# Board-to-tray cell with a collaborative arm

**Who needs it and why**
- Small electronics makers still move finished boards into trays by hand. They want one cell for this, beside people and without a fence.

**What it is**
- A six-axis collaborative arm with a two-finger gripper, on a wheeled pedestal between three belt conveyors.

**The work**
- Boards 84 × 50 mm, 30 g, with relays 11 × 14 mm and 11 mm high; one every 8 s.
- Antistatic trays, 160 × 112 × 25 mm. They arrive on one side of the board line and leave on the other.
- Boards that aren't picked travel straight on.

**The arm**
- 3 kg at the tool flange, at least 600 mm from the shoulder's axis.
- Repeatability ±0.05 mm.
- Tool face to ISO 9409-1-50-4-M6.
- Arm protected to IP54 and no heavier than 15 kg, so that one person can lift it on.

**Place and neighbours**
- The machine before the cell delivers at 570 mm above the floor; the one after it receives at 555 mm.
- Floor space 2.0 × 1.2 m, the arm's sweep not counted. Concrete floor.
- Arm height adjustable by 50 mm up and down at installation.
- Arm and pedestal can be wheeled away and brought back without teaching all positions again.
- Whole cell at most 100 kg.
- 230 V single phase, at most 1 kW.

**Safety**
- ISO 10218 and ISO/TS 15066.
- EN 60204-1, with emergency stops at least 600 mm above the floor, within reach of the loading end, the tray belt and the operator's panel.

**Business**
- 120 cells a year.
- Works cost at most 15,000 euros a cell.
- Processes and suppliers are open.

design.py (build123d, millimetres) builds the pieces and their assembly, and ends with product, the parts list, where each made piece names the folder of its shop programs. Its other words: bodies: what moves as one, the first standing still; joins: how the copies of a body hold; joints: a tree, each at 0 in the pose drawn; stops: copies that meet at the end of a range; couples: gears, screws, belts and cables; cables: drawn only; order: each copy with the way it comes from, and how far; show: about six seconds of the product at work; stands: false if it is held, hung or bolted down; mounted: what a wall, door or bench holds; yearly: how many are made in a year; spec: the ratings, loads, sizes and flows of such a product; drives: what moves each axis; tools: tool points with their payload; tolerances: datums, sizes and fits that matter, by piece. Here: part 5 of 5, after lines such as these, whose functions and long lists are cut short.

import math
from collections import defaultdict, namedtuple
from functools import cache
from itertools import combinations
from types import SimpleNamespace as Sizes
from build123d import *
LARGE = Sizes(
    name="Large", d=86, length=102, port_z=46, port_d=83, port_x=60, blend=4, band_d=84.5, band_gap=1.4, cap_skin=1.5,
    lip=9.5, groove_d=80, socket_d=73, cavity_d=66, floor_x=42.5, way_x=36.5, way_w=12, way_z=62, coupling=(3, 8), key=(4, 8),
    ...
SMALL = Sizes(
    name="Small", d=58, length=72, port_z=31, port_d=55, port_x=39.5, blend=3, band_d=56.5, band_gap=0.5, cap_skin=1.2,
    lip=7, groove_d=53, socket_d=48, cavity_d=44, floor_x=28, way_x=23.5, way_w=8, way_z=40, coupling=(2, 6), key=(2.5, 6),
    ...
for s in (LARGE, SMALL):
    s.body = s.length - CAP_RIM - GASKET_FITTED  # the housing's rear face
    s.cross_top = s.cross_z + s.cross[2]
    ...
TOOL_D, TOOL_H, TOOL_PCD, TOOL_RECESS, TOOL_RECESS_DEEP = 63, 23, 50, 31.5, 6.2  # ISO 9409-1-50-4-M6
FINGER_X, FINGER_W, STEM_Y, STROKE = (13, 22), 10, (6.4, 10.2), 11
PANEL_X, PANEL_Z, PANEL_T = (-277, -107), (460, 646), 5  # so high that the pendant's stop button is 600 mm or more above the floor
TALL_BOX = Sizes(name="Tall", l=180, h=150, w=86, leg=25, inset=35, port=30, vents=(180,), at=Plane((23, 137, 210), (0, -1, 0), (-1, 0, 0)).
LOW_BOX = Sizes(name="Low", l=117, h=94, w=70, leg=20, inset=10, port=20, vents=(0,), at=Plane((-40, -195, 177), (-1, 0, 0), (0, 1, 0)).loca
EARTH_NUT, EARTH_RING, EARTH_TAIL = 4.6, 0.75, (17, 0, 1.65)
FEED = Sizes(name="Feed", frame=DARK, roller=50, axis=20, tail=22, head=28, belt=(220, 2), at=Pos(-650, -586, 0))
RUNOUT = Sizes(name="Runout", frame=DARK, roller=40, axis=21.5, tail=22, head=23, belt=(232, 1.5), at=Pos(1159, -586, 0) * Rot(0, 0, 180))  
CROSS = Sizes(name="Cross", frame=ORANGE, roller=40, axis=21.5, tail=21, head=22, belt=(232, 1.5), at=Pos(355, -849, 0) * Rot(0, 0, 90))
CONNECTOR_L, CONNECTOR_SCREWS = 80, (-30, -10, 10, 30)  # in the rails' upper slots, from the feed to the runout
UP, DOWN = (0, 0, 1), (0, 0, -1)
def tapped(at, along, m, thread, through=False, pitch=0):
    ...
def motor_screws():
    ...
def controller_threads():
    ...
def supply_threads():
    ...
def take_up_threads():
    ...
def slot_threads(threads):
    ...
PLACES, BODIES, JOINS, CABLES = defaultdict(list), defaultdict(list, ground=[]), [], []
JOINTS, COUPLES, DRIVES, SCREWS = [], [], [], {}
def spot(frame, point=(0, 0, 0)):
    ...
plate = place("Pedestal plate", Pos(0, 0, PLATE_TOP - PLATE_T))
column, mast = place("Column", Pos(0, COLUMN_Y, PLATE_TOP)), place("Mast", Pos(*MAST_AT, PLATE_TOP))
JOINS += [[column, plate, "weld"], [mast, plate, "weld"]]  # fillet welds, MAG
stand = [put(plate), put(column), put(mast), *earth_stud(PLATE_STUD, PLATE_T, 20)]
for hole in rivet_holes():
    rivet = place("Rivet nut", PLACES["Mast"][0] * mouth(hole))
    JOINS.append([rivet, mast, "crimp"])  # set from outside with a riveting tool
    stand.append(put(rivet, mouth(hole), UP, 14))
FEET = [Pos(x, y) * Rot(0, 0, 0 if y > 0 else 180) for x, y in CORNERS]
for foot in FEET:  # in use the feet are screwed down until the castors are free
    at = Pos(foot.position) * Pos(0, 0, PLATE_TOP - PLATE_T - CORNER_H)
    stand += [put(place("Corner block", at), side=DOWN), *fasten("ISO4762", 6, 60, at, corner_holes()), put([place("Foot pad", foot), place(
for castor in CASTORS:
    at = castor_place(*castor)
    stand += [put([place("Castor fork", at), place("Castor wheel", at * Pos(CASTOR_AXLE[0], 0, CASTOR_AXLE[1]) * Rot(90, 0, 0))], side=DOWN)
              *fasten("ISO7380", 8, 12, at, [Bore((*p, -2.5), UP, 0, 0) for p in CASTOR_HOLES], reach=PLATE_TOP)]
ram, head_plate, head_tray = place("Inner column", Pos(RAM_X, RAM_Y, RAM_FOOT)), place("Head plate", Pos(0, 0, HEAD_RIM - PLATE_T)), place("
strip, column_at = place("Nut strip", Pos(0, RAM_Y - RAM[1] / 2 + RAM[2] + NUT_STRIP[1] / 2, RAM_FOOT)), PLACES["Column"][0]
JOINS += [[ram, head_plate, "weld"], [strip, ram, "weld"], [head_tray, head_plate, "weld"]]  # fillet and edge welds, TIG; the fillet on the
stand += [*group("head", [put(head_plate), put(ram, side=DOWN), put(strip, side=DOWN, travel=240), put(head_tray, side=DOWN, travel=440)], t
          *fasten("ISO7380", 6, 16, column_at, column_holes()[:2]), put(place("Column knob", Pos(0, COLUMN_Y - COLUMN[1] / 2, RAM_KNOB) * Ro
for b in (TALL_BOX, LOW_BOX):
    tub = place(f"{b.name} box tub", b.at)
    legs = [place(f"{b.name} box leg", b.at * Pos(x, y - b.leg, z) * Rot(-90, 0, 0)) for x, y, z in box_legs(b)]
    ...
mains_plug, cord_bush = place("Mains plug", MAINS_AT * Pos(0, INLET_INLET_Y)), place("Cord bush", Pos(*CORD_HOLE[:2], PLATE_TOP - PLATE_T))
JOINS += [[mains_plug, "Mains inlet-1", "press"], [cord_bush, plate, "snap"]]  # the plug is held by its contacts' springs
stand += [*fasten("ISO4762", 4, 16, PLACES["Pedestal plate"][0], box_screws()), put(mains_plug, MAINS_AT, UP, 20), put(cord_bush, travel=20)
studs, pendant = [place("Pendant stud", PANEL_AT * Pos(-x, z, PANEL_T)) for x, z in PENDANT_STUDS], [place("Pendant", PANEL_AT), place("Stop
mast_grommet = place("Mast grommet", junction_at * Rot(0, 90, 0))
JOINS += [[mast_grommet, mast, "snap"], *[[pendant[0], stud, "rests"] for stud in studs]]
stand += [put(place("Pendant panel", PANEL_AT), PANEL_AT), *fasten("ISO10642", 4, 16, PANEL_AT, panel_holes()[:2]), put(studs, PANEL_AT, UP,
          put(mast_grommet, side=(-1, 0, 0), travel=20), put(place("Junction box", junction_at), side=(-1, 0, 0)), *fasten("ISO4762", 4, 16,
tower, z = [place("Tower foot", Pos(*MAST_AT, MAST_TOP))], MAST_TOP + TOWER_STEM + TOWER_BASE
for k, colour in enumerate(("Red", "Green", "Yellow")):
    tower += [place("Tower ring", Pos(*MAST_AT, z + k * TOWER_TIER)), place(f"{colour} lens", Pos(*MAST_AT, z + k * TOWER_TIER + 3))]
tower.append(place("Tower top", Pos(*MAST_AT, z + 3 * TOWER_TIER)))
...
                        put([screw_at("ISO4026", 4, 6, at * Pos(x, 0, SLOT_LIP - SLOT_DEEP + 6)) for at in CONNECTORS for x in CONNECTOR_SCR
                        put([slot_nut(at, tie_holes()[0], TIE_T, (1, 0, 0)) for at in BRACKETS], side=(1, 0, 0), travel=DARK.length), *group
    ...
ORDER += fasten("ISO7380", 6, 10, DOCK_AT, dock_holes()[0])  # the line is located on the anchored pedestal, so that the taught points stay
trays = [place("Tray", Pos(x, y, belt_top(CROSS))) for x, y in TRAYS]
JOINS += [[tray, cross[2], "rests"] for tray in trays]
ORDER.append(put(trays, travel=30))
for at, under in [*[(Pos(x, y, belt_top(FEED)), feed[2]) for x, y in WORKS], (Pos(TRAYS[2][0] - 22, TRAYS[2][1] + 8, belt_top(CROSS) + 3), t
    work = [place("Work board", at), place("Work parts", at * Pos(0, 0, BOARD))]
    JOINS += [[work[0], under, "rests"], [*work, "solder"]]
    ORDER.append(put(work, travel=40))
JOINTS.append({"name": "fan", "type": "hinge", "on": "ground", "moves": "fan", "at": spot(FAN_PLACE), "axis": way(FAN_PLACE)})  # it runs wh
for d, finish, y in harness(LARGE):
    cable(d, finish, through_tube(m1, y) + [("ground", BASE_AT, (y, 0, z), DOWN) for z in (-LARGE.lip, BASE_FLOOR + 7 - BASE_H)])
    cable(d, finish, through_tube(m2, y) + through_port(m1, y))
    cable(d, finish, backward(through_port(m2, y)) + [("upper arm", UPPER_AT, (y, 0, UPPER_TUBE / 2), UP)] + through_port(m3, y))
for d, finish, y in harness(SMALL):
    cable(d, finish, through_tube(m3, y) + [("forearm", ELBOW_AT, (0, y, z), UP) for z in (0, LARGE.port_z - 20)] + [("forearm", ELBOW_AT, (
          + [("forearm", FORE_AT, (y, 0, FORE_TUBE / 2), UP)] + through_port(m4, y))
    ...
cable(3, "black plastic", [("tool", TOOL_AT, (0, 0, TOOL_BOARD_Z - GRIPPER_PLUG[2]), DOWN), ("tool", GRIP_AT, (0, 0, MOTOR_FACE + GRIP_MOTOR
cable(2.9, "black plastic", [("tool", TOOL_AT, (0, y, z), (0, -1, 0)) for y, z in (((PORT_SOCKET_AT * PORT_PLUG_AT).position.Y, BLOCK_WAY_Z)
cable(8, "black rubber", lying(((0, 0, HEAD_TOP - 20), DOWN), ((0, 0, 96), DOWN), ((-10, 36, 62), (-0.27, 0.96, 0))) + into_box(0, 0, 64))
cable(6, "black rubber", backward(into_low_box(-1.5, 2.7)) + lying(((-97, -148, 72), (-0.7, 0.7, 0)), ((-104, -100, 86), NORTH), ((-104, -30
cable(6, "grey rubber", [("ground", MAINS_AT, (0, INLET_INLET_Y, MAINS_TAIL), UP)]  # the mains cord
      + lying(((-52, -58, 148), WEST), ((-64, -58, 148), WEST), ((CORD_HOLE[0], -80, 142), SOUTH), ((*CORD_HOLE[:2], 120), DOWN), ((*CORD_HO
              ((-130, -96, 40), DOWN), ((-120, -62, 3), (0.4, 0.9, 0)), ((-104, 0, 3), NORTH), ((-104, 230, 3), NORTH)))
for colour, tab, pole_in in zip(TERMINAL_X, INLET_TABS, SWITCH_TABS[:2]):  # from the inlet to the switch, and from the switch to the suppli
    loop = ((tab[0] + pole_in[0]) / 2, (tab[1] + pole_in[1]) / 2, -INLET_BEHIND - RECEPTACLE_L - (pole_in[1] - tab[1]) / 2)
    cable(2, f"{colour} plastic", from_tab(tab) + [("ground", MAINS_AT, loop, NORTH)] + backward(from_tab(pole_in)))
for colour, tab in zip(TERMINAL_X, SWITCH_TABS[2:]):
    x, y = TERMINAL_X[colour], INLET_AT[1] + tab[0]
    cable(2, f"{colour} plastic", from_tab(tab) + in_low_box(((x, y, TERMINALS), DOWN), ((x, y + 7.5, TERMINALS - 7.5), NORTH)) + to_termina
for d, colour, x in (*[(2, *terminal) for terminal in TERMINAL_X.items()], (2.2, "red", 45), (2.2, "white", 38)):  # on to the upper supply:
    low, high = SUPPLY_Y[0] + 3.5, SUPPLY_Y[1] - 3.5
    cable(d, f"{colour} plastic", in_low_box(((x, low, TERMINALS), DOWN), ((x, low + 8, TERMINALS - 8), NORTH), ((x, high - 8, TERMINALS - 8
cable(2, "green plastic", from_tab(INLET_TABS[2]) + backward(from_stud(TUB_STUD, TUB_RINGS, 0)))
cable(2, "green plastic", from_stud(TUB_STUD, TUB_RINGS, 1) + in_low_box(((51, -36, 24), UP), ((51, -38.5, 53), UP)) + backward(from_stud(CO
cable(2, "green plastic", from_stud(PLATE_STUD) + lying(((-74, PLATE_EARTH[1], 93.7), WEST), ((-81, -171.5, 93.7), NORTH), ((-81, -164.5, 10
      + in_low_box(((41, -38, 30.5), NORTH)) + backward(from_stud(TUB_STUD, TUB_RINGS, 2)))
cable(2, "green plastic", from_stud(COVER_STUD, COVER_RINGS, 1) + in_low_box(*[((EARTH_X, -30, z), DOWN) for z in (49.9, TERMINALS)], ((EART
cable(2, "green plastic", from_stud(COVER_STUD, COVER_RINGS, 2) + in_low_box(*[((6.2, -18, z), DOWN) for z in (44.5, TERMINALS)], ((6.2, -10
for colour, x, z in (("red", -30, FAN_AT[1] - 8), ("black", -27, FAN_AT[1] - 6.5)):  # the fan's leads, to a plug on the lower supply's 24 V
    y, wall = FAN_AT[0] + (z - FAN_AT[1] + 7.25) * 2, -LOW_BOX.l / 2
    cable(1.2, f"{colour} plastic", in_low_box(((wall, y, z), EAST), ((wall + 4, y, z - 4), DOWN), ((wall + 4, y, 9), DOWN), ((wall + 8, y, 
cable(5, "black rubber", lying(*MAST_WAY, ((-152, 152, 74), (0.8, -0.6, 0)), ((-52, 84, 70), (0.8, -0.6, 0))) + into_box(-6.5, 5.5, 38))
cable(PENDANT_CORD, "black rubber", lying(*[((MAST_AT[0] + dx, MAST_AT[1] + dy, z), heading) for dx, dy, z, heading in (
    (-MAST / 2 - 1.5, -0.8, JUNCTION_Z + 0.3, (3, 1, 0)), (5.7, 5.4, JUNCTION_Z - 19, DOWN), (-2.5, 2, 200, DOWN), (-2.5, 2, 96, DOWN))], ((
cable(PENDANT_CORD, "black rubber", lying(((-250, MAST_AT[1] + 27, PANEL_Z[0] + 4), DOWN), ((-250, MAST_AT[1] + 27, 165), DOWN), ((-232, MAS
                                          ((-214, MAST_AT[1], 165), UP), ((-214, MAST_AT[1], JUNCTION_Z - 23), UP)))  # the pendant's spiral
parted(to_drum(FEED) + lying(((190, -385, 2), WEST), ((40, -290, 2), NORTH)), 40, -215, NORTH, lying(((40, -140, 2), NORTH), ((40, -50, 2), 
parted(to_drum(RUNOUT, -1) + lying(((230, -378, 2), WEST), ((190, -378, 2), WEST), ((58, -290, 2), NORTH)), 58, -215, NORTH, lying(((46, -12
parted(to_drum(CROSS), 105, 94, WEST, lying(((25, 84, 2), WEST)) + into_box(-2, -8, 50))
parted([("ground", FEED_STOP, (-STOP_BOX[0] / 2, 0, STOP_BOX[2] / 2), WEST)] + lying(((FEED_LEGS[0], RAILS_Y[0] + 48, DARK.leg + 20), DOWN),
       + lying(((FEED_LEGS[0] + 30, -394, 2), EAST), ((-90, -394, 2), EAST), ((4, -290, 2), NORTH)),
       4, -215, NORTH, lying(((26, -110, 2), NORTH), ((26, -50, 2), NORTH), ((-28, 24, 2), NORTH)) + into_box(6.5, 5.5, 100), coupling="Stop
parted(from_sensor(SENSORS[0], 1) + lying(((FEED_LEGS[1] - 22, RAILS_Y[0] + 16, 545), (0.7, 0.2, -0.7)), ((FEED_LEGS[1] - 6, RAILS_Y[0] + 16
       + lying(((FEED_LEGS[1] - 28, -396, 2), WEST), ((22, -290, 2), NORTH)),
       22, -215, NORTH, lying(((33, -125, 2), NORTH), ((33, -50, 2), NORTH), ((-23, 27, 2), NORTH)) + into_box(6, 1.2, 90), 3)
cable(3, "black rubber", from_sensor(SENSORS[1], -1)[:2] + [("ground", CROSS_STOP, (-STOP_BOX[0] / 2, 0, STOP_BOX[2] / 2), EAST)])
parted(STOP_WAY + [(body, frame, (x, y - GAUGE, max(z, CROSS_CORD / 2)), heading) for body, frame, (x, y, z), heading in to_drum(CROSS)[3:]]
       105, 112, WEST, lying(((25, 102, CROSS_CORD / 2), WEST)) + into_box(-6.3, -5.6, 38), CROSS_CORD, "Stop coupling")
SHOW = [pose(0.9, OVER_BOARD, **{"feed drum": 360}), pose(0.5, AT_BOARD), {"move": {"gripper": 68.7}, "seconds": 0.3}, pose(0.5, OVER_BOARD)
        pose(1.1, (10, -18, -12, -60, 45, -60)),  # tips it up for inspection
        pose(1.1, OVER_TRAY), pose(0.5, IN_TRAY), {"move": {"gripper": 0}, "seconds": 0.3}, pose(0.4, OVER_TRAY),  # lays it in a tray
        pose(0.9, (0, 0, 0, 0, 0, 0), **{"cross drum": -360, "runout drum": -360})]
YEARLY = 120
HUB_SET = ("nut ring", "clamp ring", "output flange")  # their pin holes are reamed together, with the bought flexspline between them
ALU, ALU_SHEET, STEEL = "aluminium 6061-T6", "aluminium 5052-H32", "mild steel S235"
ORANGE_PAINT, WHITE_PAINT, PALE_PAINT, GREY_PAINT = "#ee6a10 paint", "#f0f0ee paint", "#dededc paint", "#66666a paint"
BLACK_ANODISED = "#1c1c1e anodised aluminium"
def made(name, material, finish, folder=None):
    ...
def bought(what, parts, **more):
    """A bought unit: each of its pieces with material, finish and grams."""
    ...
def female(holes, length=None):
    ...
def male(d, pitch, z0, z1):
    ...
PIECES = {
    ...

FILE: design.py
    "Socket nut": {"bought": "panel nut M16x1", "material": "brass", "finish": "nickel", "threads": female([tapped((0, 0, 0), UP, 16, 3, pitch=1)])},
    "Tool socket": {"bought": "circular connector M8 A, 4 pins, screw-in, 30 V, 3 A", "material": "brass", "finish": "nickel", "grams": 4, "threads": male(8, 1, 0, 7)},
    "Base dowel": {"bought": "ISO2338 5x12"}, "Tool dowel": {"bought": "ISO2338 6x12"},
    **made("Gripper adapter", ALU, BLACK_ANODISED), **made("Gripper body", ALU, BLACK_ANODISED), **made("Gripper cover", ALU_SHEET, BLACK_ANODISED), **made("Finger pad", "rubber NBR", "black rubber"),
    **made("Pinion", "steel C45", "blackened steel"), **made("Rack", "steel C45", "blackened steel"), **made("Finger", "aluminium 7075-T6", BLACK_ANODISED),
    "Gripper motor": {"bought": "servo gear motor 26 x 42 with driver, encoder and brake, 24 V 6 W, 50 rpm, 0.6 N m", "material": "steel", "finish": "steel", "grams": 100,
                      "threads": female([tapped((hole.at[0], 0, 0), UP, 2.5, 4) for hole in motor_screws()])},
    "Gripper motor shaft": {"bought": "servo gear motor 26 x 42 with driver, encoder and brake, 24 V 6 W, 50 rpm, 0.6 N m", "material": "steel", "finish": "bright steel", "grams": 1.7},
    **{k: v for name in ("Pedestal plate", "Corner block", "Column", "Inner column", "Nut strip", "Head plate", "Mast") for k, v in made(name, STEEL, PALE_PAINT).items()},
    **made("Head tray", "steel DC01", PALE_PAINT), **made("Pendant panel", ALU_SHEET, "#f07e2c paint"), **made("Handle", "structural steel S355", GREY_PAINT),
    **{k: v for b in (TALL_BOX, LOW_BOX) for k, v in {**made(f"{b.name} box tub", "steel DC01", GREY_PAINT), **made(f"{b.name} box cover", "steel DC01", GREY_PAINT), **made(f"{b.name} box leg", STEEL, GREY_PAINT),
                                                      **bought(f"open rubber grommet {b.port} x {b.port - 5} for 1.5 mm sheet", {f"{b.name} box grommet": ("rubber", "black rubber", b.port / 10)}, flexible=True),
                                                      **bought("nylon cable tie 3.6 wide", {f"{b.name} box tie": ("PA6", "black plastic", 0.5)}, flexible=True)}.items()},
    **bought("IEC appliance inlet with switch and fuse, C14, 10 A, snap-in, 1.5 mm", {"Mains inlet": ("PA6", "black plastic", 27), "Mains switch": ("PC", "red plastic", 1.5)}),
    **bought("mains cord 3 x 1 mm2 with a moulded C13 plug, 250 V 10 A", {"Mains plug": ("PVC", "grey plastic", 25)}),
    **bought("toothed flange nut M4", {"Earth nut": ("steel", "zinc steel", 1.5)}, threads=female([tapped((0, 0, 0), UP, 4, EARTH_NUT)])),
    **bought("insulated ring terminal M4 for 1.5 mm2", {"Earth ring": ("copper", "tin", 0.6)}),
    **bought("countersunk rivet nut M4, 6 x 11, for 1.5 to 3 mm walls", {"Rivet nut": ("steel", "zinc steel", 1.3)}, threads=female([tapped((0, 0, -5.5), DOWN, 4, 5.5)])),
    "Foot pad": {"bought": "bolt-down machine foot with a steel base 40, one lug and a self-locking M10 stud, 64 high, 300 kg", "material": "steel", "finish": "#303032 paint", "grams": 140},
    "Foot stud": {"bought": "bolt-down machine foot with a steel base 40, one lug and a self-locking M10 stud, 64 high, 300 kg", "material": "steel", "finish": "zinc steel", "grams": 34, "threads": male(10, 1.5, 24, 64)},
    "Floor anchor": {"bought": "concrete screw 8 with a flanged hexagon head, set 65 deep, 3 kN in tension", "material": "steel", "finish": "blackened steel"},
    **bought("fully insulated receptacle for a 4.8 x 0.8 tab", {"Tab receptacle": ("PA6", "blue plastic", 0.6)}),
    **bought("open rubber grommet 11 x 8 for 2 mm sheet", {"Mast grommet": ("rubber", "black rubber", 0.4)}, flexible=True),
    **bought("slit rubber cable bush 34 x 6 for a 10 mm plate", {"Cord bush": ("rubber", "black rubber", 14)}),
    **bought("swivel castor 100 high with a rubber wheel 75 x 25, plate 77 x 67, 60 kg", {"Castor fork": ("steel", "zinc steel", 230), "Castor wheel": ("PP", "#303032 plastic", 90)}),
    **bought("clamping lever with a ball end, hub 20, M6x16 stud", {"Column knob": ("steel", "zinc steel", 21)}, threads=male(6, 1, 0, -16)),
    **bought("cased robot controller for 48 V, with two safety relays, 20 A fuse, braking clamp and 24 V 150 W converter; enable output fused T1 A, each 24 V outlet T2 A", {"Controller": ("aluminium", "black paint", 1400)}, threads=female(controller_threads())),
    **bought("4 x 2 x 1 inch power supply in a channel with end grilles, with thermal cut-out, 230 V to 24 V, 180 W without a fan, 300 W with one, 450 W for 3 s", {"Power supply": ("aluminium", "aluminium", 240)}, threads=female(supply_threads())),
    **bought("axial fan 40 x 40 x 10, 24 V, 11 m3/h", {"Fan frame": ("PBT-GF30", "black plastic", 9.9), "Fan rotor": ("PBT-GF30", "dark grey plastic", 6.8)}),
    **bought("finger guard for a 40 mm fan", {"Fan guard": ("steel", "blackened steel", 6)}), "Fan screw": {"bought": "TAPPING 2.9x16"},
    **bought("teach pendant 24 V 8 W with enabling switch, spiral cord and emergency stop button, 2 NC", {"Pendant": ("ABS", "dark grey plastic", 520), "Stop button": ("ABS", "red plastic", 20)}),
    **bought("keyhole stud M4, neck 6, head 11", {"Pendant stud": ("steel", "zinc steel", 3)}, threads=male(4, 0.7, 0, -PANEL_T)),
    **bought("emergency stop button in a slim box 84 x 40 x 26, 2 NC, with a socket at each end", {"Stop box": ("PA6", "yellow plastic", 60), "Belt stop button": ("ABS", "red plastic", 20)}),
    "Nut M4": {"bought": "ISO4032 M4", "finish": "zinc steel"},
    **bought("laser distance sensor 36 x 20 x 17, 30 to 300 mm, 0.2 mm, 1 ms, 24 V 1 W", {"Work sensor": ("ABS", "black plastic", 20)}), **made("Dock plate", ALU_SHEET, "#d4d4d4 anodised aluminium"),
    **bought("M12 cable plug and socket, five poles, 60 V 4 A", {"Cable coupling": ("PA6", "black plastic", 30)}),
    **bought("M12 cable plug and socket, eight poles, 30 V 2 A", {"Stop coupling": ("PA6", "black plastic", 30)}),
    **bought("junction box 54 x 32 x 46 with terminals, 24 V", {"Junction box": ("aluminium", PALE_PAINT, 90)}), "Cover screw": {"bought": "TAPPING 2.9x6.5"}, "Tower screw": {"bought": "TAPPING 2.9x9.5"},
    **bought("LED signal tower, three tiers, 24 V 3 W", {"Tower foot": ("PC", "#28282a plastic", 60), "Tower ring": ("PC", "#28282a plastic", 4), "Tower top": ("PC", "#28282a plastic", 8),
                                                         "Red lens": ("PC", "#c82828 plastic", 16), "Green lens": ("PC", "#4cb430 plastic", 16), "Yellow lens": ("PC", "#c09c38 plastic", 16)}),
    **{k: v for name in ("Dark rail", "Dark leg", "Dark brace", "Orange rail", "Orange leg", "Orange brace", "Cross brace", "Tie bracket") for k, v in made(name, "aluminium 6063-T6", "#d4d4d4 anodised aluminium").items()},
    **{k: v for c in (FEED, RUNOUT, CROSS) for k, v in {
        **made(f"{c.name} cheek", ALU_SHEET, ORANGE_PAINT), **made(f"{c.name} bed", ALU_SHEET, ORANGE_PAINT),
        **bought(f"antistatic conveyor belt {c.belt[0]} x {c.belt[1]} with a hinge splice, {c.name.lower()} conveyor", {f"{c.name} belt": ("rubber", "#f07c18 plastic" if c is CROSS else "#4a4a4c plastic", 850)}),  # PVC on polyester
        **bought(f"crowned drum motor {c.roller} x 242, 24 V 20 W, 1.5 N m, with driver", {f"Drum {c.roller} shell": ("steel", ORANGE_PAINT, 10 * c.roller), f"Drum {c.roller} axle": ("steel", "steel", 14 * c.roller)}),
        f"Idler {c.roller} shell": {"bought": f"crowned conveyor roller {c.roller} x 242 on ball bearings", "material": "steel", "finish": ORANGE_PAINT, "grams": 9 * c.roller},
        f"Idler {c.roller} axle": {"bought": f"crowned conveyor roller {c.roller} x 242 on ball bearings", "material": "steel", "finish": "steel", "grams": 220, "threads": female(take_up_threads())}}.items()},
    **bought("T-slot nut for a 6 mm slot, M4, 16 long", {"Slot nut": ("steel", "zinc steel", 5)}, threads=female(slot_threads([0]))),
    **bought("straight connector for a 6 mm T-slot, four M4, 80 long", {"Slot connector": ("steel", "zinc steel", 25)}, threads=female(slot_threads(CONNECTOR_SCREWS))),
    **bought("conductive tray 160 x 112 x 25", {"Tray": ("PP", "#1e1a1a plastic", 70)}, prop=True),
    **bought("assembled circuit board 84 x 50, the cell's work", {"Work board": ("FR4", "#2c8a3c plastic", 12), "Work parts": ("PA6", "white plastic", 16)}, prop=True),
    **{name: {"bought": standard, "finish": {"White": WHITE_PAINT, "Black": "blackened steel"}.get(name.split()[0], "zinc steel")} for name, standard in SCREWS.items()}}

product = {
    "name": "Six-axis collaborative arm in a conveyor cell",
    "yearly": YEARLY,
    "pieces": PIECES,
    "bodies": dict(BODIES),
    "joins": JOINS,
    "joints": JOINTS,
    "couples": COUPLES,
    "drives": DRIVES,
    "stops": [{"joint": f"jaw {k}", "at": at, "between": [finger, cover]} for k, finger in enumerate(fingers, 1) for at in (0, STROKE)],
    "tools": [{"on": tool_flange, "at": spot(TOOL_AT, (0, 0, -TOOL_H)), "payload_kg": 3}],
    "tolerances": {"together": [[f"{s.name} {a}", f"{s.name} {b}"] for s in (LARGE, SMALL) for a, b in combinations(HUB_SET, 2)]},
    "stands": False,
    "mounted": anchors + [f"Foot pad-{k}" for k, _ in enumerate(FEET, 1)],
    # Rails: 230 V, 4 A at most, through the inlet's T6.3 A fuse and its two-pole switch to two 24 V supplies in series. The inlet's earth ends on the tub's stud; cover and pedestal are bonded to that, stud to stud.
    #   24 V, 0.05 A from the lower supply to the fan. At half its free flow it carries the supplies' 21 W of loss off with 11 K.
    #   48 V, 5 A on average (18 A for seconds) from there to the controller, and through its 20 A fuse and two safety relays up the column to the base's socket.
    #   A red and a black wire run on from board to board: 1.5 mm2 and 20 A plugs as far as the elbow; from there 0.75 mm2 and 10 A plugs for the wrists' 7 A, with a 10 A fuse on each wrist's board.
    #   Beside them run a twisted CAN pair and the yellow enable wire: 48 V, 0.7 A, through a T1 A fuse of its own and a second contact of each safety relay. It alone feeds the brakes and the gate drivers.
    #   Each drive board: three half bridges, each with its shunt, for its motor (three leads; 7 A rated and 11 A peak in a large joint, 2.5 A and 9 A in a small one), an input for the
    #   winding's thermistor, a switch that lifts its 48 V brake and then holds it at a quarter of the power (two leads), and 3.3 V for the processor and the encoder reader under it.
    #   When the 48 V falls, the processor stores which turn its joint is on; the brake stops the joint within a few degrees, so the absolute ring's reading finds that turn again.
    #   Tool board: 24 V, 0.6 A and the bus for the gripper's motor (its own cable) and for the M8 socket.
    #   24 V, 6 A from the controller, with a T2 A fuse for each cable: three drum motors (a cable and a plug each), signal tower (up the mast), pendant (through the junction box),
    #   two distance sensors (an input each). Each stops its belt on the edge of a relay or tray, within 1 mm, and tells the arm how far across the belt that lies.
    # Three stop buttons, on the pendant, at the feed's loading end and on the cross conveyor, have two channels each to the safety relays. The drives brake on a ramp; after 0.3 s the relays
    # drop the 48 V, the enable wire and the drums' 24 V. Without the enable wire no transistor can switch and every brake closes, whatever a turning motor feeds back.
    #   The stop boxes' plugs have eight poles, and fit no drum's or sensor's socket: 1 and 2 are the first channel, 3 and 4 the second; on the cross conveyor 5, 6 and 7 are its sensor's 24 V, 0 V and signal.
    #   The pendant's cord, and the cable from its junction box, have four cores for the stop button, four for the enabling switch, two for 24 V and a data pair.
    "cables": CABLES,
    "order": ORDER,
    "show": SHOW,
    "spec": {"grams": 81000, "volts": 230, "watts": 830,  # the arm's 13 kg and 750 W peak, and an estimate for gripper, pedestal and conveyors
             "mates": [[tool_flange, "PCD 50"]]},
}
